Hello,

We supply unmanned aircraft to companies that build survey and monitoring systems. They add their own sensors and sell the complete system. We need a fixed-wing unmanned aeroplane of 2.9 m span, with its drive, servos and autopilot installed. We expect to take 200 a year.

It must carry a 5 kg payload of up to 160 x 100 mm and 180 mm high, fixed by four M4 screws on a 75 mm square. Take-off mass may not exceed 25 kg, because our operators' permits end there. They fly with and without the payload and don't want to handle ballast. They need 3 hours in the air, a top speed of 120 km/h and a stall below 70 km/h.

The aircraft works from short grass and gravel strips. Design it for a 4.3 g gust at full mass and for 3 g on the wheels at landing. Its surfaces will see -15 to +60 °C. The failure of one battery must not take away the flight controls. We supply the propeller, 22 x 10 inches, which needs a 10 mm pilot and four M5 screws on a 29 mm circle.

Crews travel by van, so no piece may be longer than 1.5 m when the aircraft is taken apart, and overall length should stay under 2.1 m. Two people should rig it in 15 minutes with hand tools. A servo must be replaceable without cutting a skin.

We are aiming for about €7,000 per aircraft, without payload and propeller, and can put €40,000 into tooling. Materials, processes and suppliers are up to you.

Regards

**Design reasoning**

**What 25 kg has to withstand**

- Gust: 25 × 9.81 × 4.3 = 1,055 N, or 527 N a side. The inertia of a 2.2 kg panel takes off 93 N. I size each panel for 460 N.
- Landing: 25 × 9.81 × 3 / 2 = 368 N, so 370 N on each main wheel. I allow 430 N on the nose wheel.
- Mass: 25 kg less 5 kg payload, 1.5 kg fuel and 0.3 kg propeller leaves 18.2 kg for the dry aircraft. I aim for 17 kg.

**1. Three hours in the air: petrol**

At 90 km/h and a glide ratio of 10, flight takes 24.5 N × 25 m/s = 0.61 kW. A battery drive at 60% efficiency needs about 3 kWh, or 15 kg of cells at 0.2 kWh/kg. That breaks the mass limit. A 2 l tank holds 1.5 kg and lasts about 3.3 hours at 0.45 kg/h. I choose an 80 cc flat twin of 4.5 kW with direct drive.

**2. Flying without ballast: payload close to the wing**

A pusher with its payload in the nose loses on balance. With 5 kg placed 500 mm ahead of the centre of gravity, removing it moves the centre by 5 × 500 / 19.9 = 126 mm. With the engine in front, the payload can stand about 100 mm ahead of the centre, and the shift is 25 mm. The centre then lies 124 mm behind the leading edge when loaded and about 150 mm when empty. I estimate the neutral point near 175 mm. Engine and batteries sit either side of the firewall to balance the tail.

The wing sits at the shoulder. A low wing would run its 35 mm joiner through the tank's space on the floor.

**3. A 2.9 m wing in a van**

A one-piece wing fails the 1.5 m limit. Two 1.3 m panels slide onto aluminium tubes, 35 x 2 and 16 x 1.5 mm. At the root the main tube sees 460 N × 0.585 m = 269 N·m. Over a section modulus of 1,619 mm³ that is 166 MPa, against a yield of at least 240 MPa for 6061-T6. The tail boom and the tailplane halves also come off.

Root chord is 462 mm and tip chord 340 mm, which gives 1.18 m² with the centre section. At a lift coefficient of 1.2, 245 N is carried at 16.8 m/s, or 61 km/h.

**4. Skins that suit the tooling budget**

Hand-laid glass laminate is stiffer, but each aircraft has 39 skins and strips, and each would need lay-up and cure. Injection moulds for 1.3 m skins would exceed €40,000. I vacuum-form ASA over plugs and trim it on a router. Beside the centre seams the fuselage's top and belly fall away by 0.6 mm, so that the half shells release. The cowl is PPSU, which bears petrol and engine heat.

ASA has roughly a tenth of a laminate's stiffness, so a wooden frame carries the bending. Each wing has a 6 mm plywood web between spruce caps, 24 x 6 mm at the root. Where the joiner ends, the moment is about 318 N × 0.45 m = 143 N·m. If the caps carried it alone, 143,000 / (51 × 144) = 19 MPa. Skins and stringers share the load, which brings the caps nearer 9 MPa. Stringers also divide the upper skin, which I estimate at 1.9 MPa against buckling at 3.9 MPa. Heat isn't in that: at +60 °C the skin wants to grow 3.6 mm per metre more than the wood, which presses it with up to 0.0036 × 2,200 = 7.9 MPa. It would buckle, and so would the lower skin, which has only one stringer, so closer stringers or a bond that gives must be worked out for both before release.

**5. Hinges between plastic and wood**

An ASA aileron grows about 0.09 mm per metre and kelvin more than the wooden wing. Its farthest hinge is 449 mm from the horn's hinge, so 40 K adds 1.6 mm. One hinge, beside the horn, therefore locates the surface endways with 0.3 mm of play a side. The others have 2 mm a side on the ailerons and 0.8 mm on the tail. One 2 mm stainless wire runs through all the hinges of a surface and draws out at the tip.

**6. Torque at the control surfaces and the nose leg**

At 120 km/h the air pressure is 681 Pa. For an aileron, 681 × 0.77 × 0.0605² × 0.5 gives just under 1 N·m.

| Axis | Needed, N·m | Rated / peak, N·m |
|---|---|---|
| Aileron | 1.0 | 2.0 / 3.0 |
| Elevator, each half | 0.6 | 2.0 / 3.0 |
| Rudder | 0.5 | 2.0 / 3.0 |
| Nose steering | 2.5 | 3.1 / 3.9 |

The steering servo drives a 34 mm arm from a 22 mm one, whose spring-loaded saver gives way at 2.5 N·m and protects the gears. Each flight servo is mounted on its own bay cover and comes out with four screws, once its pushrod is unscrewed.

**7. Grass under the propeller**

A nose wheel keeps the propeller up. The hub stands about 416 mm above the ground, which leaves 137 mm under a 559 mm propeller.

The main legs are one bow of 6.35 mm 7075-T6 plate, which is also the spring. At the bolt holes, 370 N × 217 mm = 80 N·m over 355 mm³ gives 226 MPa, against about 500 MPa yield.

In front, a trailing fork pushes a piston against a 110 N/mm spring. With 4 mm of preload the wheel starts to rise at 440 × 32 / 100 = 141 N, just above its parked load of about 135 N. It reaches the stop at 447 N, above the 430 N landing load.

**8. Power, leads and hoses**

- Two 15 Ah packs feed the servos through separate fuses, switches and diodes. At 4 A either one lasts 15 / 4 = 3.75 hours.
- A separate 5 Ah pack feeds the ignition at 0.8 A. A switch on the belly or the receiver can stop the engine.
- Aileron leads part at plugs in the wing roots; tail leads run through the boom's formers.
- The tank fills through a valve in the belly, and its vent leaves the belly well behind the exhausts.

**How the pieces are made**

- Skins, hatches, rims and seam strips: formed white ASA; cowl and window blank: formed PPSU.
- Frames, ribs and webs: laser-cut birch plywood; tenons locate most of them during gluing.
- Caps: laser-cut spruce. Stringers: sawn spruce. Trailing-edge wedges: sawn ASA.
- Covers, horns, boom joint, cowl hoop and nose bracket: PA12 printed from powder, since their curved shapes need no tools that way.
- Nose gear: turned and milled 7075-T6, with a 420 stainless piston and a 6061-T6 plunger. Main bow: laser-cut, bent soft and then hardened to T6.
- Wheel hubs: turned acetal. Joiner sleeves: sawn phenolic tube.
- Bought: engine, servos, tyres, 626-2RS bearings, ball links, tank, batteries, autopilot and fasteners.

**Assembly and service**

1. Glue the floor, frames and firewall together.
2. Bond them into the left shell with strips, rims and boom spigot; close the right shell, then the belly's window with its blank.
3. Fit main gear, nose gear, engine and cowl.
4. Lower batteries, tank, avionics and payload plate through the front hatch.
5. Close the boom, wings and tailplane on their frames; hang the control surfaces.
6. In the field, join the tail leads and screw on the boom, slide on tailplane and wings, join the pitot's two hoses, fix the tailplane with two screws, and turn four thumb screws at the wing roots.

Six screws release the top cowl.

**Check against the request**

- Span 2.9 m: met. Length under 2.1 m: met, about 1.89 m without propeller.
- Longest piece 1.5 m: met, 1.3 m.
- Payload size and screw pattern, propeller interface: met. The payload's plate is 200 x 116 mm, with M4 holes on a 75 mm square and over 200 mm of room above; the hub has a 10 mm pilot and four M5 threads on a 29 mm circle.
- Take-off mass 25 kg: missed as drawn, and to be weighed. The pieces add up to about 18.1 kg dry, 1.1 kg over my aim, which gives 24.9 kg with 5 kg aboard. Paint on the wing alone would add 2 × 1.18 m² × 0.08 kg/m² = 0.19 kg, so the skins are white ASA without paint, except on the fuselage's belly, where petrol from filler, vent and exhausts would crack bare ASA and a petrol-proof paint protects it. The remaining paint, glue, leads and hoses come on top. Before release the plywood and printed parts must lose what these weigh; how much has to be worked out, and the strength checked again.
- No ballast: to be flown. Without payload the stability margin is only about 25 mm. The neutral point must be worked out first, and the tailplane enlarged if less remains.
- 3 hours, 120 km/h, stall below 70 km/h: to be flown. 120 km/h is doubtful: at the engine's 7,500 rpm, 10 inches of pitch advance 125 × 0.254 = 31.8 m/s, or 114 km/h. Question to the buyer: may the propeller be a 22 x 12, whose pitch advances 137 km/h at the same rpm but which pulls less at take-off? It also loads the engine more, so the rpm reached with it in flight must be measured first.
- Grass and gravel strips: to be tested. The propeller clears the ground by 137 mm when parked, and by about 100 mm with the nose gear at its stop. Bounce and landing roll are open too; if they prove too great, a damper or brakes must be added.
- 4.3 g gust: to be proof-loaded.
- 3 g landing: to be tested. Of the pieces worked out here, the main axle comes closest to its limit: 370 N × 21.8 mm on its thread root is about 750 MPa without help from clamping, so it needs class 10.9 screws or better; class 8.8 yields at 640 MPa.
- -15 to +60 °C: missed by the wing skins, which would buckle in the heat (section 4). Hinge clearances met, but thinly on the tail. The rudder's farthest hinge is 227 mm from the horn's, so 40 K moves it 0.82 mm; its 0.8 mm of room and the 0.3 mm of play at the horn take that up together. Bonds to be tested.
- One battery failed: met with a new, warm pack, 3.75 hours at 4 A against 3 in the air. A cold or aged one must still give 3 × 4 = 12 Ah; that isn't shown and has to be measured at -15 °C.
- Servo replacement: met for the five flight servos. The steering and throttle servos sit behind the firewall and are reached through the front hatch; that access is to be tried.
- 15-minute rigging: to be timed.
- €7,000 and €40,000 tooling: not costed. Formed skins, laser-cut wood and printed nylon are chosen for both; parts, labour and forming plugs must be added up before release.
- 200 a year: not shown. The hours of forming, printing and gluing per aircraft have to be worked out.

The nose gear has no damper and the wheels have no brakes, which saves mass and parts. Nothing then stops a running engine from rolling the propeller into the crew, so each aircraft comes with a ground anchor and a tether round both legs of the main bow, let go from behind, and the engine is started only on it. With 4.5 kW on a propeller disc of 0.245 m², in air of 1.37 kg/m³ at -15 °C, the static thrust can't exceed (2 × 1.37 × 0.245 × 4,500²)^(1/3) = 239 N. Anchor and tether must each hold 500 N; the anchor's hold in grass and gravel and the tether's release are to be tested. More than half the parked weight rests on the nose wheel, so the speed at which the elevator lifts it must be worked out, the main wheels moved forward if that is too high, and the take-off run tested. A camera that looks down sees through a window in the belly under the payload, 70 x 70 mm in the clear. The window cuts the centre seam, so the seam's strip widens there into a frame that joins the half shells again, and the steering servo's lead runs beside the view. The pane depends on the camera, since glass passes light but stops the heat rays that a thermal camera needs. A PPSU blank therefore closes the window, bonded with petrol-proof sealant onto the frame's 6 mm ledge, until whoever fits the camera puts a pane in its place. Under flat glass the sealant is up to 1.7 mm thick, as the belly is curved. The model still has the heavier plywood and printed parts, and is still meant for the propeller of 10 inches pitch. Propeller, anchor and tether are not drawn in it.

design.py (build123d, millimetres) builds the pieces and their assembly, and ends with product, the parts list, where each made piece names the folder of its shop programs. Part 1 of 5:

FILE: design.py
"""Fixed-wing UAV airframe of 2.9 m span: shoulder wing, conventional tail, tricycle gear, petrol twin."""
import math
from bisect import bisect
from collections import namedtuple
from functools import cache
from itertools import accumulate

from build123d import *

# Aircraft frame: x toward the left wing, y aft from the cowl's ring, z up. STANCE sets it on its wheels.
# The propeller, 22 x 10, is bolted to the hub in the cowl's ring at the field, and is left off here

# ---------------------------------------------------------------- skins and joints
WALL, WING_WALL, BOOM_WALL, TAIL_WALL, CAP = 1.5, 1.2, 1.2, 1.0, 1.0
GLUE = 0.15  # bond line between a skin and what it is laid on
SEAM = 0.09  # each skin stops this short of a bonded butt seam
STRIP_T, STRIP_HALF, SPINE_HALF, SPINE_LENGTH, KEEL_STRIP_Y = 1.2, 12, 6, 595, 1580  # the strips that lap the centre seams from inside
NOSE_STRIP_T, WING_LAP, TAIL_LAP = 0.8, 10, 8  # those inside the leading edges, and how far back they reach
WEDGE_WIDTH, FLAP_WEDGE, WING_WEDGE = 8, (0.5, 6.5), (0.7, 9)  # the wedges that close the trailing edges: thin edge and flank angle
GAP = 0.4  # round panels that come off
PLAY = 0.2  # of a tenon in its mortise
GLUE_WELL = 5  # widens a narrow mortise in thick plywood
ALL = (-3000, 3000)

# ---------------------------------------------------------------- fuselage
THRUST_Z, BOWL_Y, FIREWALL_Y, BOOM_Y = 382, 80, 255, 1052
# y, half width, top, bottom, height of the widest line; fullness of side and crown above that line, and below it
BODY_ROWS = [
    (-8, 55, 437, 327, 382, 2, 2, 2, 2),
    (0, 58, 440, 324, 382, 2, 2, 2, 2),
    (9, 65, 442, 321, 382, 2.05, 2.05, 2.05, 2.05),
    (20, 86, 444, 317, 382, 2.3, 2.2, 2.3, 2.2),
    (33, 110, 447, 311, 382, 2.8, 2.6, 2.7, 2.5),
    (46, 126, 451, 305, 382, 3.2, 2.9, 3, 2.7),
    (62, 136, 455, 297, 382, 3.5, 3.1, 3.2, 2.9),
    (84, 141, 460, 287, 382, 3.7, 3.1, 3.3, 2.9),
    (160, 144, 475, 262, 382, 4, 2.8, 3.5, 2.8),
    (255, 145, 491, 244, 382, 4.4, 2.5, 3.7, 2.8),
    (350, 146, 511, 238, 382, 6.5, 2.2, 3.8, 2.8),
    (450, 146, 529, 238, 382, 9, 2, 3.8, 2.8),
    (550, 145, 534, 241, 380, 10, 2, 3.8, 2.8),
    (650, 142, 526, 246, 377, 8.5, 2, 3.7, 2.8),
    (750, 135, 510, 253, 373, 6, 2, 3.5, 2.7),
    (850, 125, 489, 261, 369, 3.8, 2, 3.1, 2.5),
    (950, 111, 468, 269, 364, 2.6, 2, 2.7, 2.3),
    (1058, 96, 447, 276, 360, 2.1, 2, 2.4, 2.2),
    (1110, 88, 439, 279, 358, 2.05, 2, 2.4, 2.2),
]
SEAM_DRAFT = (0.6, 22)  # the flat sides, top and belly fall away so much over so far from their parting lines
SCOOP_Z, SCOOP_ROWS = 379, [(235, 123, 40), (270, 127, 39), (305, 133, 38), (345, 140, 35), (390, 149, 27)]  # y, floor's x, half height
SCOOP_FLARE = 36
RING_HOLE_D, INLET_RING_R, INLET_X, INLET_Z, INLET_R, INLET_LIP, INLET_FLANGE = 54, 63, 119, (346, 417), 18, 8, 4.5
COWL_SCREW_Y, COWL_SCREW_Z = (94, 171, 244), 389
COWL_LAP, COWL_LEDGE_T, COWL_GLUE = 8, 2, 0.19  # the hoop and rails that lap the cowl's seams from inside
LUG_X, LUG_Z, LUG_T, LUG_SCREWS, LUG_BOLTS = 112, 338, 5, (200, 232), (356, 376)  # the cowl hangs under two lugs; y of its screws, z of their bolts
OUTLET_HALF, OUTLET_Y = 88, 130  # exhaust and cooling outlet under the cowl
Hatch = namedtuple("Hatch", "front rear front_half rear_half bow")
FRONT_HATCH, REAR_HATCH = Hatch(355, 731, 124, 100, 10), Hatch(787, 1021, 88, 56, 0)
HATCH_R, LEDGE, LAP, RIM_FEET = 10, 10, 10, (485, 416)  # corner; a rim's ledge, its lap under the skin and the level that it ends on
HATCH_SCREWS = [(112, 365), (87, 719)]
LATCH_Y, LATCH_D, LATCH_DEPTH, LATCH_REACH = 758, 12, 15, 49
HINGE_Y, HINGE_WIDTH, HINGE_LEAF, HINGE_R, HINGE_HOLES, HINGE_OPEN = 1022, 25, 15, 2, (7, 9), 105
BOOM_SCREW_Y, BOOM_SCREW_ANGLES = 1063, (6.5, 90, 160)  # from the top
SPIGOT_Y, SPIGOT_WALL, BOOM_COLLAR_T, SPIGOT_PLAY = (1038, 1074), 3, 2.8, 0.35
FILLER_AT, VENT_AT, DRAIN_AT, KILL_AT = (55, 640), (55, 668), (25, 560), (60, 870)  # in the belly, right of the centre and aft
FITTING_D, DRAIN_D, KILL_D = 8, 6, 6
CAMERA_Y, CAMERA_WINDOW, CAMERA_LEDGE = 407, 82, 6  # the square window in the belly, under the payload, and the ledge for its pane

# plywood inside the fuselage: front face and thickness
FIREWALL_T = 9
WING_FRAME, GEAR_FRAME, BAY_FRAME, SHELF_FRAME = (489, 6), (694, 6), (780, 6), (930, 4)
FLOOR_H, FLOOR_T, FLOOR_HALF, FLOOR_TENON = 305, 6, 108, (68, 34)  # above the ground; tenon's x and width
RAIL_X, RAIL_WIDTH, RAIL_Z, RAIL_T = 90, 24, 400, 6
TRAY_Y, TRAY_SIZE, TRAY_T, TRAY_SCREWS = 633, (180, 74), 3, (169, 56)
SHELF_Z, SHELF_T, SHELF_HALF, SHELF_TENON = 371, 3, 100, (60, 30)
GEAR_Z, GEAR_PLATE_T, GEAR_PLATE_HALF, GEAR_TENON, NOTCH_HALF = 279, 9, 103, (50, 36), 110
FUEL_HOLE, IGNITION_HOLE, LINE_HOLE_D = (-64, 396), (72, 440), 9
PAYLOAD_Y, PAYLOAD_SIZE, PAYLOAD_T, PAYLOAD_PATTERN = 183, (200, 116), 6, 75  # on the floor, ahead of the wing frame
PAYLOAD_BOLTS = [(x, y) for y in (-20, 44) for x in (-88, 88)]  # under the hatch

# ---------------------------------------------------------------- boom and fin
# The sections fan from upright to level. Top y, z; bottom y, z; share of the height above the widest line;
# fullness as above; how far the lower end sinks through the centre plane, which sharpens the keel
BOOM_ROWS = [
    (1030, 452, 1030, 274, 0.511, 2.2, 2, 2.45, 2.2, 0),
    (1058, 447, 1058, 276, 0.509, 2.1, 2, 2.4, 2.2, 0),
    (1110, 439, 1110, 279, 0.506, 2.05, 2, 2.4, 2.2, 0),
    (1210, 429, 1215, 281, 0.5, 2, 2, 2.4, 2.1, 0),
    (1320, 431, 1345, 276, 0.46, 2.1, 2, 2.5, 2, 0),
    (1420, 444, 1490, 263, 0.38, 2.5, 2, 3.2, 2, 1),
    (1490, 468, 1620, 246, 0.3, 3, 2, 5.5, 2, 6),
    (1540, 499, 1750, 215, 0.22, 3.2, 2, 8, 2, 14),
    (1580, 531, 1850, 290, 0.22, 3.2, 2, 8, 2, 18),
    (1613, 566, 1900, 425, 0.23, 3.2, 2, 8, 2, 20),
    (1637, 606, 1930, 545, 0.24, 3.2, 2, 8, 2, 20),
    (1643, 648, 1950, 648, 0.24, 3.2, 2, 8, 2, 20),
    (1641, 675, 1965, 695, 0.24, 3.2, 2, 8, 2, 20),
]
BOOM_WIDTHS = [(1000, 104), (1058, 96), (1110, 88), (1210, 72), (1400, 43), (1540, 24), (1620, 15), (1700, 6), (2000, 6)]
FIN_HALF, FIN_TAPER, FIN_EDGE = 16.5, 95, 3  # thickest half; length over which it tapers to the trailing edge's half
KEEL_Y, KEEL_Z, FIN_TOP, RAKE, RUDDER_FOOT_Z = 1652, 250, 648, 29.4, 398
FORMERS, FORMER_T = (1240, 1430), 3

# ---------------------------------------------------------------- wing; its frame lies at the root's leading edge, on the chord plane
SPAN, ROOT_X, ROOT_LE_Y, ROOT_LE_Z = 2900, 150, 379, 472
INCIDENCE, DIHEDRAL = 1.4, 0.4
PANEL = SPAN / 2 - ROOT_X
ROOT_CHORD, TIP_CHORD, TIP_SWEEP = 462, 340, 44
CAMBER, ROOT_THICK, TIP_THICK, WING_EDGE = 0.032, 0.15, 0.11, 2.8  # near NACA 3415 to 3411
TIP_BEVEL, TIP_BEVEL_X = 26, 1239  # the tip is cut from below, on a plane that crosses the chord plane here
# x; growth forward, aft, in half thickness, and downward at the trailing edge
STUB_ROWS = [(4, -0.2, -0.2, -0.2, -0.3), (-3, 0.15, 0.15, 0.1, 0.2), (-13, 1.5, 4, 0.35, 1.5), (-25, 5, 13, 0.3, 4), (-40, 4, 30, -1.2, 10), (-65, -10, 52, -5.5, 21), (-100, -40, 60, -12, 34)]
STUB_EDGE = 6
# inside
SPAR_Y, SPAR_T, SPAR_END, ROOT_RIB_T, RIB_T = 163, 6, 1210, 6, 3
NOSE_RIBS, AFT_RIBS = [(205, 6), (388, 6), (560, 3), (730, 3), (895, 3)], (190, 420, 655, 915, 1195)  # station and thickness; stations
SPAR_SLOTS = (60, 130, 270, 335, 490, 607, 810, 975, 1050, 1125)
# At 460 N on a panel the spruce caps bear 9 MPa where the joiner ends; the upper skin bears 1.9 MPa there, and buckles at 3.9 between caps and stringers.
SPAR_CAP_T, SPAR_CAP_WIDTHS, SPAR_CAP_TAPER = 6, (24, 12), 420  # at the root and at the tip; where the taper begins
STRINGER_SIZE, UPPER_STRINGERS, LOWER_STRINGER, STRINGER_ENDS = (4, 8), (0.21, 0.5, 0.64), 0.56, (920, 660)  # shares of the chord; stations
Joiner = namedtuple("Joiner", "y z d wall length")
MAIN_JOINER, REAR_JOINER = Joiner(134.5, 13, 35, 2, 1100), Joiner(305.5, 11, 16, 1.5, 700)
SLEEVE_PLAY, SLEEVE_WALL, PLUG_T, LEAD_IN = 0.2, 1, 6, 1
WING_BOLTS, ROOT_PLUG, PLUG_SIZE, HOSE_HOLE = [(65, 10), (215, 12)], (255, 12), (20, 8), (281, 12, 12)
WIRE_WAY = (262, 11, 12)  # y, z and diameter of the hole in each rib
PITOT_X, PITOT_Y, PITOT_DROP, PITOT_LENGTH = 560, 200, 24, 65
PITOT_HOLE_D, PITOT_SCREWS, PITOT_NIPPLES, PITOT_NIPPLE_H, DOUBLER_T = 12, (-12, 12), (-2.2, 2.2), 8, 12

# ---------------------------------------------------------------- tailplane; its frame lies on the elevator hinge, at the centre plane
ELEVATOR_Y, TAIL_Z, TAIL_ROOT, TAIL_HALF = 1706, 378, 26, 433
TAIL_LE, TAIL_THICK, TAIL_RUNOUT = (175, 125), (29, 22), 84  # ahead of the hinge and thickness, at the centre and at the tip; where the section would end
TAIL_VENT = (-30, 5)  # hole in the tip plate
# inside
TAIL_JOINER, TAIL_PIN = Joiner(-100, 0, 12, 2, 276), Joiner(-38, 0, 6, 3, 90)
TAIL_RIBS, TAIL_WIRE_WAY = [(TAIL_ROOT + 2.2, 4), (128, 9), (300, 3)], (-126, 9)

# ---------------------------------------------------------------- control surfaces; x runs along the hinge, y aft, the horn is on -z
# radius and chord at the two ends; each end's x on the hinge and its slant; the hinge tabs; the pushrod's plane and length;
# the servo's height and that of its frame's inner face; the throw; the room on each side of a tab, as the surface grows with heat
Surface = namedtuple("Surface", "radius chord ends tabs link rod servo_z frame_z throw room")
AILERON = Surface((11.5, 7.5), (68, 53), ((1.1, 0), (770, 0)), (40, None, 510, 735), 305, 95, -2.2, -6, 20, 2)
ELEVATOR = Surface((10, 10), (65, 65), ((30, RAKE), (TAIL_HALF - CAP - SEAM, 0)), (75, None, 400), 206, 75, -1.6, -5, 25, 0.8)
RUDDER = Surface((10, 10), (65, 65), ((0, RAKE), (288, 34)), (None, 150, 260), 52, 64, -1.5, -4.5, 25, 0.8)
AILERON_FROM, AILERON_TO, AILERON_Z, AILERON_SLOPE = (440, 364), (1210, 335), 5.8, 5.4
AILERON_DROOP, ELEVATOR_DROOP = (-4, 1), 24
FLAP_EDGE, COVE, SPAR_AHEAD = 2.8, 0.75, 13  # the fixed skin ends COVE x radius ahead of the hinge
END_GAP = (1.6, 2.6)  # at the aileron's root and at its tip, which moves further with heat
WIRE_D, TAB_T, TAB_TENON = 2, 3, 7
TAB_PLAY, BLOCK_CHEEK, BLOCK_THROAT = 0.3, 3, 4.5  # the fork in a horn's block: play on each side of its tab, its cheek, its depth behind the hinge
WIRE_HEAD, TIP_BLOCK, INSERT_LENGTH, GRUB_LENGTH, GRUB_HOLE_D = (3, 1.2), 12, 6, 4, 4.6  # the head lies in an M4 insert, behind a grub screw
BLOCK_WIDTH, BLOCK_LENGTH, HORN_T, HORN_R = 24, 32, 4, 28
HORN_HOLES = [(-7, 8), (7, 8), (0, 25)]
BAY, COVER, COVER_T, COVER_SCREWS = 63, 78, 1.5, 69

# ---------------------------------------------------------------- servo and linkage
SERVO_SIZE, SERVO_AXIS, SERVO_BELOW, SERVO_LUGS, SERVO_LUG_T = (40, 20, 37), 10, 27, 54, 2.5  # standard size, 25-tooth spline
SERVO_HOLES = (48, 10)
ARM_TOP, ARM_T, BALL_WIDTH, LINK_LENGTH, LINK_THREAD = 17, 3, 7, 20, 10
LINK_PLANE = ARM_TOP + BALL_WIDTH / 2  # above the underside of the servo's lugs
STEER_ROD, THROTTLE_ROD, THROTTLE_R, STEER_FRAME = 64, 112, 16, (58, 26)
STEER_R, SAVER_R, STEER_STOP = 34, 22, 32  # the arms on the strut and on its servo; the angle at which the strut's meets the bracket

# ---------------------------------------------------------------- landing gear
PITCH = 2.5  # nose up, on its wheels
MAIN_Y, MAIN_X, MAIN_R, MAIN_WIDTH = 783, 279, 55, 30
BOW_T, BOW_R, BOW_SHOULDER_X, BOW_FOOT_X, BOW_SPLAY = 6.35, 38, 98, 254, 38  # corners of its middle surface; leg from upright
BOW_TOP_Y, BOW_FOOT_WIDTH, BOW_BOLTS, BOW_TOE = (707, 773), 32, (124, 34), (18, 10)  # toe: length below the axle, corner
HUB_D, HUB_BED_D, HUB_WIDTH, HUB_FLANGE, HUB_BORE, HUB_HOLES = 58, 52, 24, 2.5, 16, (18, 9)  # holes: pitch radius, diameter
BEARING_D, BEARING_WIDTH, BEARING_RING_D, AXLE_D, SPACER_D = 19, 6, 10.2, 6, 9  # 626-2RS
BEARING_SEAT, TYRE_BORE = BEARING_D - 0.09, HUB_BED_D - 1.5  # both grip
NOSE_Y, NOSE_R, NOSE_WIDTH = 233, 48, 32  # heights of the nose gear are above the ground
STRUT_D, STRUT_SEAT, STRUT_BORE, STRUT_H = 17, 15.98, 13, (138, 304)  # both ends are turned to the seat
COLLAR_D, COLLAR_H, COLLAR_LUG_H, COLLAR_PIN_H = 24, 162, 153, 156
DROP_LINK_Y, DROP_LINK_H, KNEE_H, PIN_D = -32, (146, 123), 99, 4
FORK_SWING, DROP_LINK_SWING = 12.6, -11.2  # over the piston's stroke
TONGUE, DROP_LINK_WIDTH, TONGUE_PLAY, FORK_NECK, FORK_INSIDE, FORK_ARM, FORK_DEPTH = 6, 14, 0.3, 24, 37, 4.5, 12
REAMED_D, REAMED_DEPTH, PISTON_D, STEM_D, PISTON_H, STROKE = 13.5, 74, 13.44, 10, (140, 200), 8
# The spring gives 110 N/mm. Through the fork's lever the tyre starts to rise at 141 N, just over its parked load, and reaches its stop at 447 N.
SPRING, SPRING_FITTED = (4.5, 23, 6, 56), 52  # wire, outside, coils, free length
BARREL_D, BARREL_BORE, BARREL_H, BARREL_FLANGE = 29.97, 24.5, (272, 378), (36, 3)
PLUG_THREAD, PLUG_LENGTH, PLUG_FLANGE = 26, 16, (31, 4)  # screw plug DIN 908 M26 x 1.5
PLUNGER_D, PLUNGER_HEAD, PLUNGER_SLOT = 12, (24, 3), 4.4
ARM_HUB_D, ARM_WIDTH, ARM_PLATE_T, ARM_PIN_H = 36, 11, 5, 298
SEATS_H, SEAT_HEIGHT, SEAT_R, BLOCK_BOLTS, BLOCK_BOLTS_H, BLOCK_FOOT = (277, 338), 14, 22, 58, (288, 343), 10  # the bracket
BUSH = (30.05, 34, 42, 2)  # bore, outside, flange and its thickness

# ---------------------------------------------------------------- engine and equipment
HUB_FACE_Y, CRANKCASE_Y, CRANKCASE_R, ENGINE_BACK_Y, ENGINE_BOLTS = -3, (24, 52, 145), 42, 155, 80
CYLINDERS, PORT_X, PORT_DROP, STACK_END_Z = ((1, 112), (-1, 98)), 65, 38, 205  # side and y; exhaust flange; the stacks end 40 under the belly
CARB_Y, CHOKE_Y, CARB_BACK_Y, CARB_HALF, CARB_BOLTS, LEVER_Z = 173, 193, 203, 16, 31, 404
CHOKE_D, CHOKE_SOCKET_Z, CHOKE_HANDLE_Z, CHOKE_HANDLE, CHOKE_BEND_R = 4, (349, 362), 260, 32, 8
IGNITION_Z, IGNITION_SIZE, IGNITION_SCREWS = 452, (68, 40, 24), 80
TANK_Y, TANK_SIZE, TANK_STRAPS = 324, (150, 96, 155), (-25, 25)  # on the floor, behind the wing frame
PACK_Y, PACK_X, PACK_SIZE, SPARK_PACK_X, SPARK_PACK_SIZE = 84, 78, (44, 75, 66), -30, (24, 75, 44)  # on the floor, behind the firewall
FUSE_X, FUSE_Z, FUSE_SIZE = (82, -82, -46), 393, (12, 30, 22)  # on the firewall: left pack, right pack, ignition
STRAP_WIDTH, STRAP_T = 20, 1.5
BOARD_Y, BOARD_SIZE, BOARD_T, BOARD_HOLES, BOARD_LIFT = 892, (104, 60), 1.6, (94, 50), 5
PACK_SOCKETS, PILOT_SOCKET, SOCKET_PITCH, SOCKET_Y = [(-36, -22), (-10, -22)], (0, 24), 12, 9  # on the board; the servos' sockets stand in a row
SWITCH_X, SWITCH_Y, SWITCH_DEPTH = (-36, -58), 824, 24  # left pack, right pack
SWITCH_CUTOUT, SWITCH_HOLE, ANTENNA_Y, SIDE_UNIT_AT = (11, 30), (85, 834), 830, (78, 888)
AUTOPILOT_SIZE, DAMPERS, DAMPER_H, AIRSPEED_X = (82, 50, 16), (64, 34), 8, -62
AIRSPEED_SIZE, ANTENNA_SIZE, RECEIVER_SIZE, CUT_OFF_SIZE = (18, 26, 11), (52, 52, 16), (26, 46, 14), (20, 44, 10)


def sin(degrees):
    return math.sin(math.radians(degrees))


def cos(degrees):
    return math.cos(math.radians(degrees))


def tan(degrees):
    return math.tan(math.radians(degrees))


def heading(start, end):
    return math.degrees(math.atan2(end[1] - start[1], end[0] - start[0]))


def mix(a, b, share):
    return a + (b - a) * share


# ---------------------------------------------------------------- frames of reference
STANCE = Pos(0, MAIN_Y, MAIN_R) * Rot(-PITCH, 0, 0) * Pos(0, -MAIN_Y, -MAIN_R)
NOSE = STANCE.inverse() * Pos(0, NOSE_Y, 0)  # on the ground under the strut, which stands plumb
FLOOR = NOSE * Pos(0, 0, FLOOR_H)
WING = Pos(ROOT_X, ROOT_LE_Y, ROOT_LE_Z) * Rot(0, -DIHEDRAL, 0) * Rot(-INCIDENCE, 0, 0)
TAIL = Pos(0, ELEVATOR_Y, TAIL_Z)
AILERON_HINGE = Pos(*AILERON_FROM, AILERON_Z) * Rot(0, 0, heading(AILERON_FROM, AILERON_TO))  # in the wing's frame
RUDDER_HINGE = Plane((0, KEEL_Y + (RUDDER_FOOT_Z - KEEL_Z) * tan(RAKE) - RUDDER.chord[0] / cos(RAKE), RUDDER_FOOT_Z), (0, sin(RAKE), cos(RAKE)), (-1, 0, 0)).location
WING_LEAD = Rot(0, 0, heading((0, 0), (PANEL, TIP_SWEEP)))  # x runs along the leading edge; in the wing's frame
TAIL_LEAD = Pos(0, -TAIL_LE[0]) * Rot(0, 0, heading((0, -TAIL_LE[0]), (TAIL_HALF, -TAIL_LE[1])))  # likewise in the tailplane's
SPINE = Pos(0, SPIGOT_Y[1] + 1, 443) * Rot(20, 0, 0)  # y runs from the boom's collar to the top of the fin
TIP_PLANE = Plane((TIP_BEVEL_X, 0, 0), (cos(TIP_BEVEL), 0, sin(TIP_BEVEL)), (sin(TIP_BEVEL), 0, -cos(TIP_BEVEL)))  # in the wing's frame


# ================================================================ lofted bodies
def ease(value, start, end):
    t = min(max((value - start) / (end - start), 0), 1)
    return t * t * (3 - 2 * t)


def fair(rows, knots):
    """A function that runs smoothly through the rows, which stand at the knots."""
    steps = [b - a for a, b in zip(knots, knots[1:])]
    rates = [[(v - u) / h for u, v in zip(a, b)] for a, b, h in zip(rows, rows[1:], steps)]
    inner = [[(p * k + q * h) / (h + k) if p * q else 0 for p, q in zip(a, b)] for a, b, h, k in zip(rates, rates[1:], steps, steps[1:])]
    slopes = [rates[0], *inner, rates[-1]]

    def row(s):
        k = min(max(bisect(knots, s) - 1, 0), len(steps) - 1)
        t, h = (s - knots[k]) / steps[k], steps[k]
        return [(1 + 2 * t) * (1 - t) ** 2 * a + t * (1 - t) ** 2 * h * p + t * t * (3 - 2 * t) * b + t * t * (t - 1) * h * q
                for a, b, p, q in zip(rows[k], rows[k + 1], slopes[k], slopes[k + 1])]
    return row


def oval(angle, above, below):
    """Across and up, -1 to 1, on a section that is fuller than an ellipse; the angle runs from the top."""
    across, up = sin(angle), cos(angle)
    side, crown = above if up > 0 else below
    r = 1.2
    for _ in range(12):
        p, q = abs(r * up) ** side, abs(r * across) ** crown
        r -= r * (p + q - 1) / (side * p + crown * q)
    return r * across, r * up


BODY_KNOTS = [0, *accumulate(math.hypot(b[0] - a[0], b[1] - a[1]) for a, b in zip(BODY_ROWS, BODY_ROWS[1:]))]
BOOM_KNOTS = [0, *accumulate(math.dist(a[:2], b[:2]) + math.dist(a[2:4], b[2:4]) for a, b in zip(BOOM_ROWS, BOOM_ROWS[1:]))]
body_row, boom_row = fair(BODY_ROWS, BODY_KNOTS), fair(BOOM_ROWS, BOOM_KNOTS)
boom_width = fair(BOOM_WIDTHS, [row[0] for row in BOOM_WIDTHS])


def body_point(s, angle):
    y, half, top, bottom, mid, *full = body_row(s)
    across, up = oval(angle, full[:2], full[2:])
    high, draft = top - mid if up > 0 else mid - bottom, SEAM_DRAFT[0] * ease(y, 20, 70) * (1 - ease(y, 850, 1020))
    return Vector(across * (half - draft * math.tanh(abs(up) * high / SEAM_DRAFT[1])), y, mid + up * (high - draft * math.tanh(abs(across) * half / SEAM_DRAFT[1])))


def boom_point(s, angle):
    top_y, top_z, low_y, low_z, widest, *full, sink = boom_row(s)
    across, up = oval(angle, full[:2], full[2:])
    t = widest - up * (widest if up > 0 else 1 - widest)
    y, z = mix(top_y, low_y, t), mix(top_z, low_z, t)
    ahead = (KEEL_Y - y) * cos(RAKE) + (z - KEEL_Z) * sin(RAKE)
    fin = FIN_EDGE + (FIN_HALF - FIN_EDGE) * math.tanh(ahead / FIN_TAPER) * mix(1, 0.85, ease(z, 450, FIN_TOP + 50))
    boom = (1 - ease(y, 1110, 1420) * ease(z, 345, 470)) * (1 - ease(y, 1500, 1680))
    return Vector((mix(fin, boom_width(y)[1], boom) + sink * t) * across - sink * t, y, z)


def outward(point, s, angle):
    along, around = point(s + 0.5, angle) - point(s - 0.5, angle), point(s, angle + 0.2) - point(s, angle - 0.2)
    return around.cross(along).normalized()


def hull(point, start, end, count, inset, arc=(-180, 180), back=None, step=5.625):
    """The solid through evenly spaced sections of a surface, moved inward along its normal by inset.
    A section that is only an arc is closed by straight lines that run back from its ends."""
    wires, steps = [], round((arc[1] - arc[0]) / step)
    for i in range(count):
        s, points = mix(start, end, i / (count - 1)), []
        axis = (point(s, 0) - point(s, 180)).cross(Vector(1, 0, 0)).normalized()
        for k in range(steps + bool(back)):
            way = outward(point, s, arc[0] + k * step)
            if i in (0, count - 1):  # the end sections stay flat
                way -= axis * way.dot(axis)
            points.append(point(s, arc[0] + k * step) - way * inset)
        edges = [Edge.make_spline(points, periodic=not back, parameters=list(range(steps + 1)))]
        if back:
            corners = [points[-1], points[-1] + Vector(back), points[0] + Vector(back), points[0]]
            edges += [Edge.make_line(a, b) for a, b in zip(corners, corners[1:])]
        wires.append(Wire(edges))
    return Solid.make_loft(wires)


LEFT_HALF = dict(arc=(-11.25, 191.25), back=(-40, 0, 0))


@cache
def cowl_body(inset=0.0):
    return hull(body_point, 0, BODY_KNOTS[9] + 25, 44, inset)


@cache
def cabin_body(inset=0.0):
    """The left half of the fuselage."""
    return hull(body_point, BODY_KNOTS[9] - 12, BODY_KNOTS[-1], 24, inset, **LEFT_HALF)


@cache
def roof_body(inset=0.0):
    """The top of the fuselage, from side to side."""
    return hull(body_point, BODY_KNOTS[9] - 12, BODY_KNOTS[-1], 24, inset, (-73.125, 73.125), (0, 0, -30))


@cache
def boom_body(inset=0.0):
    """The left half of boom and fin."""
    return hull(boom_point, 0, BOOM_KNOTS[-1], 44, inset, **LEFT_HALF)


@cache
def spigot_body(inset):
    return hull(body_point, BODY_KNOTS[-2] - 30, BODY_KNOTS[-2] + 30, 4, inset)


def naca(share):
    """Half thickness of a four-digit NACA section, for a thickness of 1."""
    return 5 * (0.2969 * math.sqrt(share) - 0.126 * share - 0.3516 * share**2 + 0.2843 * share**3 - 0.1036 * share**4)


def foil(x, lead, chord, camber, thick, edge, inset, sag=None, count=20):
    """A wing section at x, moved inward by inset. One that sags toward its trailing edge ends there in a round."""
    def point(u):
        share = u * u
        rise = camber * chord * (1 - ((share - 0.4) / (0.4 if share < 0.4 else 0.6)) ** 2) - (sag or 0) * share
        return Vector(x, lead + chord * share, rise + math.copysign(thick * naca(share) + edge / 2 * share, u))

    points = []
    for k in range(-count, count + 1):
        u = -math.copysign(abs(k / count) ** 1.15, k)
        way = (point(u + 1e-4) - point(u - 1e-4)).normalized()
        points.append(point(u) + Vector(0, way.Z, -way.Y) * inset)
    if sag is not None:
        trail = Edge.make_three_point_arc(points[-1], (x, lead + chord + 0.85 * edge / 2 - inset, -sag), points[0])
    else:
        trail = Edge.make_line(points[-1], points[0])
    return Wire([Edge.make_spline(points, parameters=list(range(len(points)))), trail])


def wing_chord(x):
    """Leading edge and chord at a station."""
    return TIP_SWEEP * x / PANEL, mix(ROOT_CHORD, TIP_CHORD, x / PANEL)


@cache
def wing_body(inset=0.0):
    thick = lambda x: mix(ROOT_THICK * ROOT_CHORD, TIP_THICK * TIP_CHORD, x / PANEL)
    return Solid.make_loft([foil(x, *wing_chord(x), CAMBER, thick(x), WING_EDGE, inset) for x in (-20, PANEL + 30)], ruled=True)


@cache
def stub_body(inset=0.0):
    """The wing's root section, flaring into the fuselage."""
    return WING * Solid.make_loft([foil(x - inset / 2, -fore, ROOT_CHORD - 3 + fore + aft, CAMBER, ROOT_THICK * ROOT_CHORD - 1 + 2 * fat, STUB_EDGE + sag, inset, sag / 2)
                                   for x, fore, aft, fat, sag in STUB_ROWS])


@cache
def tail_body(inset=0.0):
    rows = [(x, mix(*TAIL_LE, x / TAIL_HALF), mix(*TAIL_THICK, x / TAIL_HALF)) for x in (-5, TAIL_HALF + 20)]
    return Solid.make_loft([foil(x, -lead, lead + TAIL_RUNOUT, 0, thick, 4, inset) for x, lead, thick in rows], ruled=True)


@cache
def scoop_body(inset=0.0):
    wires = []
    for y, floor, half in SCOOP_ROWS:
        with BuildSketch(Plane(origin=(floor - inset, y, SCOOP_Z), x_dir=(0, 0, 1), z_dir=(0, 1, 0))) as section:
            foot = half - 13 + inset * tan((90 - SCOOP_FLARE) / 2)
            Polygon((-foot, 0), (foot, 0), (foot + 45 * tan(SCOOP_FLARE), 45), (-foot - 45 * tan(SCOOP_FLARE), 45), align=None)
            fillet(section.vertices().group_by(Axis.Y)[0], 10 + inset)
        wires.append(section.sketch.face().outer_wire())
    return Solid.make_loft(wires)


def flap_size(surface, x):
    """Nose radius, chord and flank angle of a control surface at x."""
    share = (x - surface.ends[0][0]) / (surface.ends[1][0] - surface.ends[0][0])
    r, chord = mix(*surface.radius, share), mix(*surface.chord, share)
    return r, chord, math.degrees(math.asin(r / math.hypot(chord, FLAP_EDGE / 2)) - math.atan2(FLAP_EDGE / 2, chord))


def flap_half(surface, x, y, inset=0.0):
    """Its half thickness, y behind the hinge."""
    r, _, flank = flap_size(surface, x)
    return (r - inset - y * sin(flank)) / cos(flank)


def flap_section(surface, x, inset=0.0, length=None):
    """A round nose about the hinge and two straight flanks."""
    r, chord, flank = flap_size(surface, x)
    end = length or chord + (1 if inset else 2.5)
    with BuildSketch() as section:
        with BuildLine():
            touch, trail = ((r - inset) * sin(flank), (r - inset) * cos(flank)), (end, flap_half(surface, x, end, inset))
            ThreePointArc(touch, (inset - r, 0), (touch[0], -touch[1]))
            Polyline((touch[0], -touch[1]), (trail[0], -trail[1]), trail, touch)
        make_face()
    return section.sketch


@cache
def flap_body(surface, inset=0.0):
    ends = (surface.ends[0][0] - 20, surface.ends[1][0] + 60)
    sections = [(Plane.YZ.offset(x) * flap_section(surface, x, inset)).face() for x in ends]
    if surface.chord[0] == surface.chord[1]:
        return Solid.extrude(sections[0], (ends[1] - ends[0], 0, 0))
    return Solid.make_loft([section.outer_wire() for section in sections], ruled=True)


# ================================================================ helpers
def box(x, y, z):
    """A block between the given pairs of limits."""
    return Solid.make_box(abs(x[1] - x[0]), abs(y[1] - y[0]), abs(z[1] - z[0]), Plane(origin=(min(x), min(y), min(z))))


def rod(place, d, start, end):
    """A cylinder on the z axis of a place."""
    return place * Solid.make_cylinder(d / 2, abs(end - start), Plane(origin=(0, 0, min(start, end))))


def prism(sketch, plane, start, end):
    return [Solid.extrude(plane.offset(start) * face, plane.z_dir * (end - start)) for face in sketch.faces()]


def outline(body, plane):
    """The body's section, in the plane's own coordinates."""
    return plane.to_local_coords(max(body.intersect(Face.make_rect(5000, 5000, plane)).faces(), key=lambda face: face.area))


def full_outline(body, plane):
    """The section of a half body, with its mirror image."""
    with BuildSketch() as section:
        add(outline(body, plane))
        split(bisect_by=Plane.YZ)
        mirror(about=Plane.YZ)
    return section.sketch


def plate(sketch, thickness):
    """A flat piece, with its middle at z = 0."""
    with BuildPart() as flat:
        extrude(sketch, amount=thickness / 2, both=True)
    return flat.part


def tube(d, bore, length):
    with BuildPart() as pipe:
        Cylinder(d / 2, length)
        if bore:
            Hole(bore / 2)
    return pipe.part


def mirrored(part, about=Plane.YZ):
    with BuildPart() as other:
        add(part.mirror(about))
    return other.part


def seat(body, start, way):
    """The place on a body's surface that a ray meets first; its z points out of the body."""
    hits = [(point, normal) for point, normal in body.find_intersection_points(Axis(start, way)) if (point - Vector(start)).dot(Vector(way)) > 0]
    point, normal = min(hits, key=lambda hit: (hit[0] - Vector(start)).length)
    side = Vector(0, 1, 0).cross(normal)
    return Plane(point, side, normal).location


def across(place, flips="y"):
    """The place on the other side of the aircraft, for a piece that is symmetric, or mirrored, in the axis named."""
    plane, other = Plane(place), lambda v: Vector(-v.X, v.Y, v.Z)
    return Plane(other(plane.origin), other(plane.x_dir) * (-1 if flips == "x" else 1), other(plane.z_dir) * (-1 if flips == "z" else 1)).location


def pair(place, flips="z"):
    return [place, across(place, flips)]


def corners(size):
    return [(i * size[0] / 2, k * size[1] / 2) for k in (-1, 1) for i in (-1, 1)]


def station(y):
    """A plane across the aircraft: its x is x, its y is z."""
    return Plane.XZ.offset(-y)


def between(x, y):
    """A rectangle between the given pairs of limits."""
    return Face.make_rect(abs(x[1] - x[0]), abs(y[1] - y[0]), Plane(origin=(sum(x) / 2, sum(y) / 2, 0)))


# ================================================================ cowl
@cache
def cowl_seats():
    return [seat(cowl_body(), (300, y, COWL_SCREW_Z), (-1, 0, 0)) for y in COWL_SCREW_Y]


def inlets(margin=0.0):
    """The two cooling inlets, seen from the front."""
    with BuildSketch() as openings:
        with Locations((0, sum(INLET_Z) / 2)):
            RectangleRounded(2 * (INLET_X + margin), INLET_Z[1] - INLET_Z[0] + 2 * margin, INLET_R + margin)
        with Locations((0, THRUST_Z)):
            Circle(INLET_RING_R - margin, mode=Mode.SUBTRACT)
        fillet([v for v in openings.vertices() if abs(v.X) < INLET_RING_R], 5 + margin)
    return openings.sketch


def cowl_outlet():
    with BuildSketch() as outlet:
        with Locations((0, OUTLET_Y + 80)):
            RectangleRounded(2 * OUTLET_HALF, 160, 14)
    return outlet.sketch


def bowl_openings():
    with BuildSketch() as openings:
        add(inlets())
        with Locations((0, THRUST_Z)):
            Circle(RING_HOLE_D / 2)
    return openings.sketch


def make_nose_bowl():
    with BuildPart() as bowl:
        add(cowl_body())
        add(box(ALL, (0, BOWL_Y - SEAM), ALL), mode=Mode.INTERSECT)
        add(cowl_body(WALL) & box(ALL, (WALL, 200), ALL), mode=Mode.SUBTRACT)
        add(prism(bowl_openings(), station(0), -70, 10), mode=Mode.SUBTRACT)
    return bowl.part


@cache
def make_left_inlet_lip():
    """It rims the inlet, and is bonded to the bowl by its flange."""
    with BuildPart() as lip:
        add(prism(inlets(INLET_FLANGE), station(0), -70, 0))
        add(cowl_body(WALL + COWL_GLUE + WALL), mode=Mode.SUBTRACT)
        add(prism(inlets(WALL), station(0), -70, 0))
        add(box((0, 200), ALL, ALL), mode=Mode.INTERSECT)
        add(cowl_body(WALL + COWL_GLUE), mode=Mode.INTERSECT)
        add(Pos(0, INLET_LIP) * cowl_body(), mode=Mode.SUBTRACT)
        add(prism(inlets(), station(0), -70, 0), mode=Mode.SUBTRACT)
    return lip.part


def make_right_inlet_lip():
    return mirrored(make_left_inlet_lip())


def cowl_shell(front, heights):
    with BuildPart() as shell:
        add(cowl_body())
        add(box(ALL, (front, FIREWALL_Y - GAP / 2), heights), mode=Mode.INTERSECT)
        add(cowl_body(WALL), mode=Mode.SUBTRACT)
    return shell.part


def make_lower_cowl():
    with BuildPart() as cowl:
        add(cowl_shell(BOWL_Y + SEAM, (0, THRUST_Z - GAP / 2)))
        add(prism(cowl_outlet(), Plane.XY, 0, THRUST_Z), mode=Mode.SUBTRACT)
    return cowl.part


def top_cowl_holes():
    return [(place, 3.4) for left in cowl_seats() for place in pair(left, "y")]


def make_top_cowl():
    with BuildPart() as cowl:
        add(cowl_shell(BOWL_Y + GAP, (THRUST_Z + GAP / 2, 600)))
        add([rod(place, d, -4, 2) for place, d in top_cowl_holes()], mode=Mode.SUBTRACT)
    return cowl.part


def make_cowl_hoop():  # bowl and lower cowl are bonded onto it, and the top cowl's front edge lies on it
    with BuildPart() as hoop:
        add(cowl_body(WALL + COWL_GLUE))
        add(box(ALL, (BOWL_Y - COWL_LAP, BOWL_Y + COWL_LAP), ALL), mode=Mode.INTERSECT)
        add(cowl_body(WALL + COWL_GLUE + COWL_LEDGE_T), mode=Mode.SUBTRACT)
    return hoop.part


INSERT_DEPTH = WALL + COWL_GLUE + 0.1


@cache
def make_left_cowl_rail():  # carries the top cowl's inserts, and the foot that lies under the lug
    inner, ends = LUG_X - 8, (LUG_SCREWS[0] - 8, LUG_SCREWS[1] + 8)
    with BuildPart() as rail:
        with BuildSketch(Plane.YZ.offset(inner)):
            add(between((BOWL_Y + COWL_LAP + PLAY, FIREWALL_Y - 1), (THRUST_Z - 13, COWL_SCREW_Z + COWL_LAP)))
            add(between(ends, (LUG_Z - 36, THRUST_Z)))
        extrude(amount=60)
        add(cowl_body(WALL + COWL_GLUE + COWL_LEDGE_T), mode=Mode.SUBTRACT)
        add(box((inner, 160), ends, (LUG_Z - 4, LUG_Z)))
        add([rod(Pos(LUG_X, y), 11, LUG_Z - 10, LUG_Z) for y in LUG_SCREWS])
        for y in (ends[0] + 4, ends[1] - 2):
            with BuildSketch(station(y)):
                Polygon((inner, LUG_Z - 4), (160, LUG_Z - 60), (160, LUG_Z - 4), align=None)
            extrude(amount=2)
        add(cowl_body(WALL + COWL_GLUE), mode=Mode.INTERSECT)
        add([rod(place, 10, -9, -3) for place in cowl_seats()])
        add([rod(place, 4, -10, 0) for place in cowl_seats()], mode=Mode.SUBTRACT)
        add([rod(Pos(LUG_X, y), 5, LUG_Z - 10, LUG_Z) for y in LUG_SCREWS], mode=Mode.SUBTRACT)
    return rail.part


def make_right_cowl_rail():
    return mirrored(make_left_cowl_rail())


def make_cowl_lug():  # bolted to the firewall; its screws are reached from above, with the top cowl off
    front, face, top = LUG_SCREWS[0] - 8, FIREWALL_Y - BLOCK_FOOT, LUG_BOLTS[1] + 9
    with BuildPart() as lug:
        with BuildSketch(Plane.YZ):
            Polygon((front, LUG_Z), (FIREWALL_Y, LUG_Z), (FIREWALL_Y, top), (face, top), (front, LUG_Z + LUG_T), align=None)
        extrude(amount=11, both=True)
        add(box((-8.5, 8.5), (0, face), (LUG_Z + LUG_T, top)), mode=Mode.SUBTRACT)
        add([rod(Pos(0, y), 4.5, LUG_Z, top) for y in LUG_SCREWS], mode=Mode.SUBTRACT)
        add([rod(station(FIREWALL_Y).location * Pos(0, z), 5.5, 0, BLOCK_FOOT) for z in LUG_BOLTS], mode=Mode.SUBTRACT)
    return lug.part


# ================================================================ fuselage shell and hatches
def hatch_plan(hatch, margin=0.0, corner=HATCH_R, rear_margin=None):
    front, rear = hatch.front - margin, hatch.rear + (margin if rear_margin is None else rear_margin)
    wide, narrow = hatch.front_half + margin, hatch.rear_half + margin
    with BuildSketch() as plan:
        with BuildLine():
            if hatch.bow:
                ThreePointArc((-wide, front), (0, front - hatch.bow), (wide, front))
            else:
                Line((-wide, front), (wide, front))
            ThreePointArc((wide, front), ((wide + narrow) / 2 + 2, (front + rear) / 2), (narrow, rear))
            Line((narrow, rear), (-narrow, rear))
            ThreePointArc((-narrow, rear), (-(wide + narrow) / 2 - 2, (front + rear) / 2), (-wide, front))
        make_face()
        fillet(plan.vertices(), corner)
    return plan.sketch


@cache
def roof_seat(x, y):
    return seat(roof_body(), (x, y, 700), (0, 0, -1))


def hatch_seats():
    return [place for at in HATCH_SCREWS for place in pair(roof_seat(*at), "y")]


def hinge_seats(leaf):
    """The two screws of the leaf on the hatch (-1) or on the fuselage (1)."""
    return [roof_seat(0, HINGE_Y) * Pos(side * HINGE_HOLES[0], leaf * HINGE_HOLES[1]) for side in (1, -1)]


def roof_openings():
    with BuildSketch() as openings:
        for hatch in (FRONT_HATCH, REAR_HATCH):
            add(hatch_plan(hatch, GAP + 0.2, HATCH_R + GAP + 0.2))
        with Locations((0, LATCH_Y)):
            Circle(LATCH_D / 2 + 0.5)
    return openings.sketch


def gear_notch():
    with BuildSketch() as notch:
        with Locations((0, (sum(GEAR_FRAME) + BAY_FRAME[0]) / 2)):
            RectangleRounded(2 * NOTCH_HALF, BAY_FRAME[0] - sum(GEAR_FRAME), 4)
    return notch.sketch


def camera_window(margin=0.0):
    with BuildSketch() as window:
        with Locations((0, CAMERA_Y)):
            RectangleRounded(CAMERA_WINDOW + 2 * margin, CAMERA_WINDOW + 2 * margin, 10 + margin)
    return window.sketch


@cache
def fuselage_form(inset):
    """The left half with its wing stub and its air outlet."""
    with BuildPart() as form:
        add(cabin_body(inset))
        add(stub_body(inset))
        add(scoop_body(inset), mode=Mode.SUBTRACT)
    return form.part


def fuselage_holes():
    return [(hinge_seats(1)[0], 2.7)]


@cache
def belly_seat(at):
    """On the left half, whose mirror image has the hole."""
    return seat(cabin_body(), (*at, 0), (0, 0, 1))


def belly_holes():  # filler, tank vent, drain and ignition switch
    return [(belly_seat(at), d) for at, d in ((FILLER_AT, FITTING_D + 0.2), (VENT_AT, FITTING_D + 0.2), (DRAIN_AT, DRAIN_D), (KILL_AT, KILL_D + 0.2))]


@cache
def make_left_fuselage_shell():
    with BuildPart() as shell:
        add(fuselage_form(0))
        add(box((SEAM, ROOT_X - GAP), (FIREWALL_Y + GAP / 2, BOOM_Y - GAP / 2), ALL), mode=Mode.INTERSECT)
        add(fuselage_form(WALL), mode=Mode.SUBTRACT)
        add(prism(roof_openings(), Plane.XY, THRUST_Z + 20, 600), mode=Mode.SUBTRACT)
        add(prism(gear_notch(), Plane.XY, 0, THRUST_Z - 50), mode=Mode.SUBTRACT)
        add(prism(camera_window(), Plane.XY, 0, THRUST_Z - 50), mode=Mode.SUBTRACT)
        add([rod(place, d, -4, 2) for place, d in fuselage_holes()], mode=Mode.SUBTRACT)
    return shell.part


def make_right_fuselage_shell():
    with BuildPart() as shell:
        add(make_left_fuselage_shell())
        add([rod(place, d, -4, 2) for place, d in belly_holes()], mode=Mode.SUBTRACT)
    return mirrored(shell.part)


def seam_strip(span, heights):  # both shells are bonded onto it
    with BuildPart() as strip:
        add(cabin_body(WALL + GLUE))
        add(box((-STRIP_HALF, STRIP_HALF), (span[0] + PLAY, span[1] - PLAY), heights), mode=Mode.INTERSECT)
        add(cabin_body(WALL + GLUE + STRIP_T), mode=Mode.SUBTRACT)
    return strip.part


def belly_panel(plan, inset, thickness):
    """A formed piece that lies across the belly's centre plane."""
    with BuildPart() as panel:
        add(prism(plan, Plane.XY, 0, THRUST_Z))
        add(box((0, 200), ALL, ALL), mode=Mode.INTERSECT)
        add(cabin_body(inset), mode=Mode.INTERSECT)
        add(cabin_body(inset + thickness), mode=Mode.SUBTRACT)
        mirror(about=Plane.YZ)
    return panel.part


def make_front_belly_strip():  # it widens into the frame of the camera's window, and joins the shells there too
    with BuildSketch() as plan:
        add(between((-STRIP_HALF, STRIP_HALF), (FIREWALL_Y + FIREWALL_T + PLAY, GEAR_FRAME[0] - PLAY)))
        add(camera_window(LAP))
        add(camera_window(-CAMERA_LEDGE), mode=Mode.SUBTRACT)
    return belly_panel(plan.sketch, WALL + GLUE, STRIP_T)


def make_window_blank():  # closes the camera's window until a pane takes its place
    return belly_panel(camera_window(-GAP), 0.0, WALL)


def make_rear_belly_strip():
    return seam_strip((sum(BAY_FRAME), SPIGOT_Y[0]), (0, THRUST_Z))


def make_roof_strip():
    return seam_strip((FIREWALL_Y + FIREWALL_T, FRONT_HATCH.front - FRONT_HATCH.bow - LAP), (THRUST_Z, 600))


def roof_panel(plan, inset, holes, lowest=THRUST_Z + 15):
    with BuildPart() as panel:
        add(prism(plan, Plane.XY, lowest, 600))
        add(roof_body(inset), mode=Mode.INTERSECT)
        add(roof_body(inset + WALL), mode=Mode.SUBTRACT)
        add([rod(place, d, -6, 2) for place, d in holes], mode=Mode.SUBTRACT)
    return panel.part


def front_hatch_layout():
    return hatch_plan(FRONT_HATCH), 0.0, [(place, 3.4) for place in hatch_seats()]


def rear_hatch_layout():
    return hatch_plan(REAR_HATCH), 0.0, [(place, 2.7) for place in hinge_seats(-1)]


def rim_blank(hatch, rear_lap):
    return between((-hatch.front_half - LAP, hatch.front_half + LAP), (hatch.front - hatch.bow - LAP, hatch.rear + rear_lap))


def front_rim_layout():
    with BuildSketch() as plan:
        add(rim_blank(FRONT_HATCH, LAP))
        add(hatch_plan(FRONT_HATCH, -LEDGE, 28), mode=Mode.SUBTRACT)
    return plan.sketch, WALL + GLUE, [(place, 3.4) for place in hatch_seats()]


def rear_rim_layout():
    with BuildSketch() as plan:
        add(rim_blank(REAR_HATCH, HINGE_LEAF + 1))
        add(hatch_plan(REAR_HATCH, -LEDGE), mode=Mode.SUBTRACT)
        with Locations((0, REAR_HATCH.rear - 18)):  # no ledge where the hatch's corners swing forward
            RectangleRounded(2 * REAR_HATCH.rear_half + 11, 40, 5, mode=Mode.SUBTRACT)
    return plan.sketch, WALL + GLUE, [(place, 2.7) for place in hinge_seats(1)]


def make_front_hatch():
    return roof_panel(*front_hatch_layout())


def make_rear_hatch():
    return roof_panel(*rear_hatch_layout())


def make_front_hatch_rim():
    return roof_panel(*front_rim_layout(), RIM_FEET[0])


def make_rear_hatch_rim():
    return roof_panel(*rear_rim_layout(), RIM_FEET[1])

def make_keeper():  # the hook under the rear hatch that the latch's cam holds down
    with BuildPart() as keeper:
        with BuildSketch(Plane.YZ):
            Polygon((LATCH_REACH - 5, -LATCH_DEPTH), (LATCH_REACH - 5, -LATCH_DEPTH - 4), (LATCH_REACH + 8, -LATCH_DEPTH - 4), (LATCH_REACH + 24, -5),
                    (LATCH_REACH + 24, 0), (LATCH_REACH + 2, 0), (LATCH_REACH + 2, -LATCH_DEPTH), align=None)
        extrude(amount=11, both=True)
        with BuildSketch(station(LATCH_REACH + 2)):  # ramps, up which the cam draws the hatch down
            Polygon((4, -LATCH_DEPTH), (11, -LATCH_DEPTH - 1.5), (11, -LATCH_DEPTH), align=None)
            mirror(about=Plane.YZ)
        extrude(amount=10, mode=Mode.SUBTRACT)
        add(roof_seat(0, LATCH_Y).inverse() * roof_body(WALL + GLUE), mode=Mode.INTERSECT)
    return keeper.part


@cache
def boom_seats():
    """The screws of the boom joint, on the left side."""
    return [seat(boom_body(), (200 * sin(angle), BOOM_SCREW_Y, BODY_ROWS[-2][4] + 200 * cos(angle)), (-sin(angle), 0, -cos(angle))) for angle in BOOM_SCREW_ANGLES]


SPIGOT_INSET = BOOM_WALL + GLUE + BOOM_COLLAR_T + SPIGOT_PLAY


def make_boom_collar():  # doubles the boom's skin under the six screws
    with BuildPart() as collar:
        add(spigot_body(BOOM_WALL + GLUE))
        add(box(ALL, (BOOM_Y + GAP / 2, SPIGOT_Y[1]), ALL), mode=Mode.INTERSECT)
        add(spigot_body(BOOM_WALL + GLUE + BOOM_COLLAR_T), mode=Mode.SUBTRACT)
        add([rod(place, 4.5, -6, 0) for left in boom_seats() for place in pair(left, "y")], mode=Mode.SUBTRACT)
    return collar.part


def make_boom_spigot():  # a ring in the fuselage, a web, and a smaller ring that enters the boom's collar
    seats, step = [place for left in boom_seats() for place in pair(left, "y")], BOOM_Y - GAP / 2
    with BuildPart() as spigot:
        add(spigot_body(WALL + GLUE) & box(ALL, (SPIGOT_Y[0], step), ALL))
        add(spigot_body(SPIGOT_INSET) & box(ALL, (step - 1, SPIGOT_Y[1]), ALL))
        add(spigot_body(WALL + GLUE + SPIGOT_WALL) & box(ALL, (0, step - SPIGOT_WALL), ALL), mode=Mode.SUBTRACT)
        add(spigot_body(SPIGOT_INSET + SPIGOT_WALL) & box(ALL, (step, 2000), ALL), mode=Mode.SUBTRACT)
        with BuildSketch(station(BOOM_Y)):
            with Locations((0, BODY_ROWS[-2][4])):
                Ellipse(78, 68)
        extrude(amount=10, mode=Mode.SUBTRACT)
        add([rod(place, 12, -SPIGOT_INSET - 8, -SPIGOT_INSET - 1) for place in seats])
        add([rod(place, 5, -SPIGOT_INSET - 9, 0) for place in seats], mode=Mode.SUBTRACT)
    return spigot.part


# ================================================================ plywood in the fuselage
def floor_y(y):
    """How far along the floor a station lies."""
    return (y - FLOOR.position.Y) / cos(PITCH)


def floor_z(y):
    return FLOOR.position.Z + floor_y(y) * sin(PITCH)


def mortises(x, width, z, thickness, play=PLAY):
    return [between((side * x - (width + PLAY) / 2, side * x + (width + PLAY) / 2), (z - play / 2, z + thickness + play / 2)) for side in (1, -1)]


def floor_mortises(front, thickness):
    return mortises(*FLOOR_TENON, floor_z(front + thickness / 2) - FLOOR_T, FLOOR_T, PLAY + thickness * tan(PITCH))


def frame_place(frame):
    return station(frame[0] + frame[1] / 2).location


def block_bolts(height):
    """Two bolts of the nose bracket, on the firewall's front face."""
    middle = (NOSE * Pos(0, 0, height)).position
    return [(side * BLOCK_BOLTS / 2, middle.Z + (FIREWALL_Y - middle.Y) * tan(PITCH)) for side in (1, -1)]


ALONG = station(0).location * Pos(0, THRUST_Z)  # on the thrust line; z points forward
BLOCK_HOLES = [hole for height in BLOCK_BOLTS_H for hole in block_bolts(height)]
LUG_HOLES = [(side * LUG_X, z) for side in (1, -1) for z in LUG_BOLTS]
ENGINE_HOLES = [(x, THRUST_Z + z) for x, z in corners((ENGINE_BOLTS, ENGINE_BOLTS))]
THROTTLE_SHELF_Z = LEVER_Z + BALL_WIDTH / 2 - LINK_PLANE
BRACKET_SCREWS = [(side * 22, THROTTLE_SHELF_Z - 15) for side in (1, -1)]
IGNITION_HOLES = [(side * IGNITION_SCREWS / 2, IGNITION_Z) for side in (1, -1)]


def make_firewall():
    with BuildSketch() as wall:
        add(full_outline(cabin_body(WALL + GLUE), station(FIREWALL_Y)))
        scoop = outline(scoop_body(WALL + GLUE), station(FIREWALL_Y))
        add([scoop, scoop.mirror(Plane.YZ)], mode=Mode.SUBTRACT)
        add(floor_mortises(FIREWALL_Y, FIREWALL_T), mode=Mode.SUBTRACT)
        for places, d in ((ENGINE_HOLES, 7.6), (BLOCK_HOLES + LUG_HOLES, 6.6), ([FUEL_HOLE, IGNITION_HOLE], LINE_HOLE_D), (BRACKET_SCREWS + IGNITION_HOLES, 2.1)):
            with Locations(places):
                Circle(d / 2, mode=Mode.SUBTRACT)
        with Locations((STEER_R - 4, floor_z(FIREWALL_Y) + LINK_PLANE), (THROTTLE_R - 2, LEVER_Z + BALL_WIDTH / 2)):  # pushrods
            SlotOverall(22, 13, mode=Mode.SUBTRACT)
    return plate(wall.sketch, FIREWALL_T)


def frame_blank(frame, top, window):
    """A ring frame under the hatches; window: half width, sill, lintel."""
    with BuildSketch() as blank:
        add(full_outline(cabin_body(WALL + GLUE), station(sum(frame))))
        add(between(ALL, (top, 700)), mode=Mode.SUBTRACT)
        with Locations((0, (window[1] + window[2]) / 2)):
            RectangleRounded(2 * window[0], window[2] - window[1], 24, mode=Mode.SUBTRACT)
    return blank.sketch
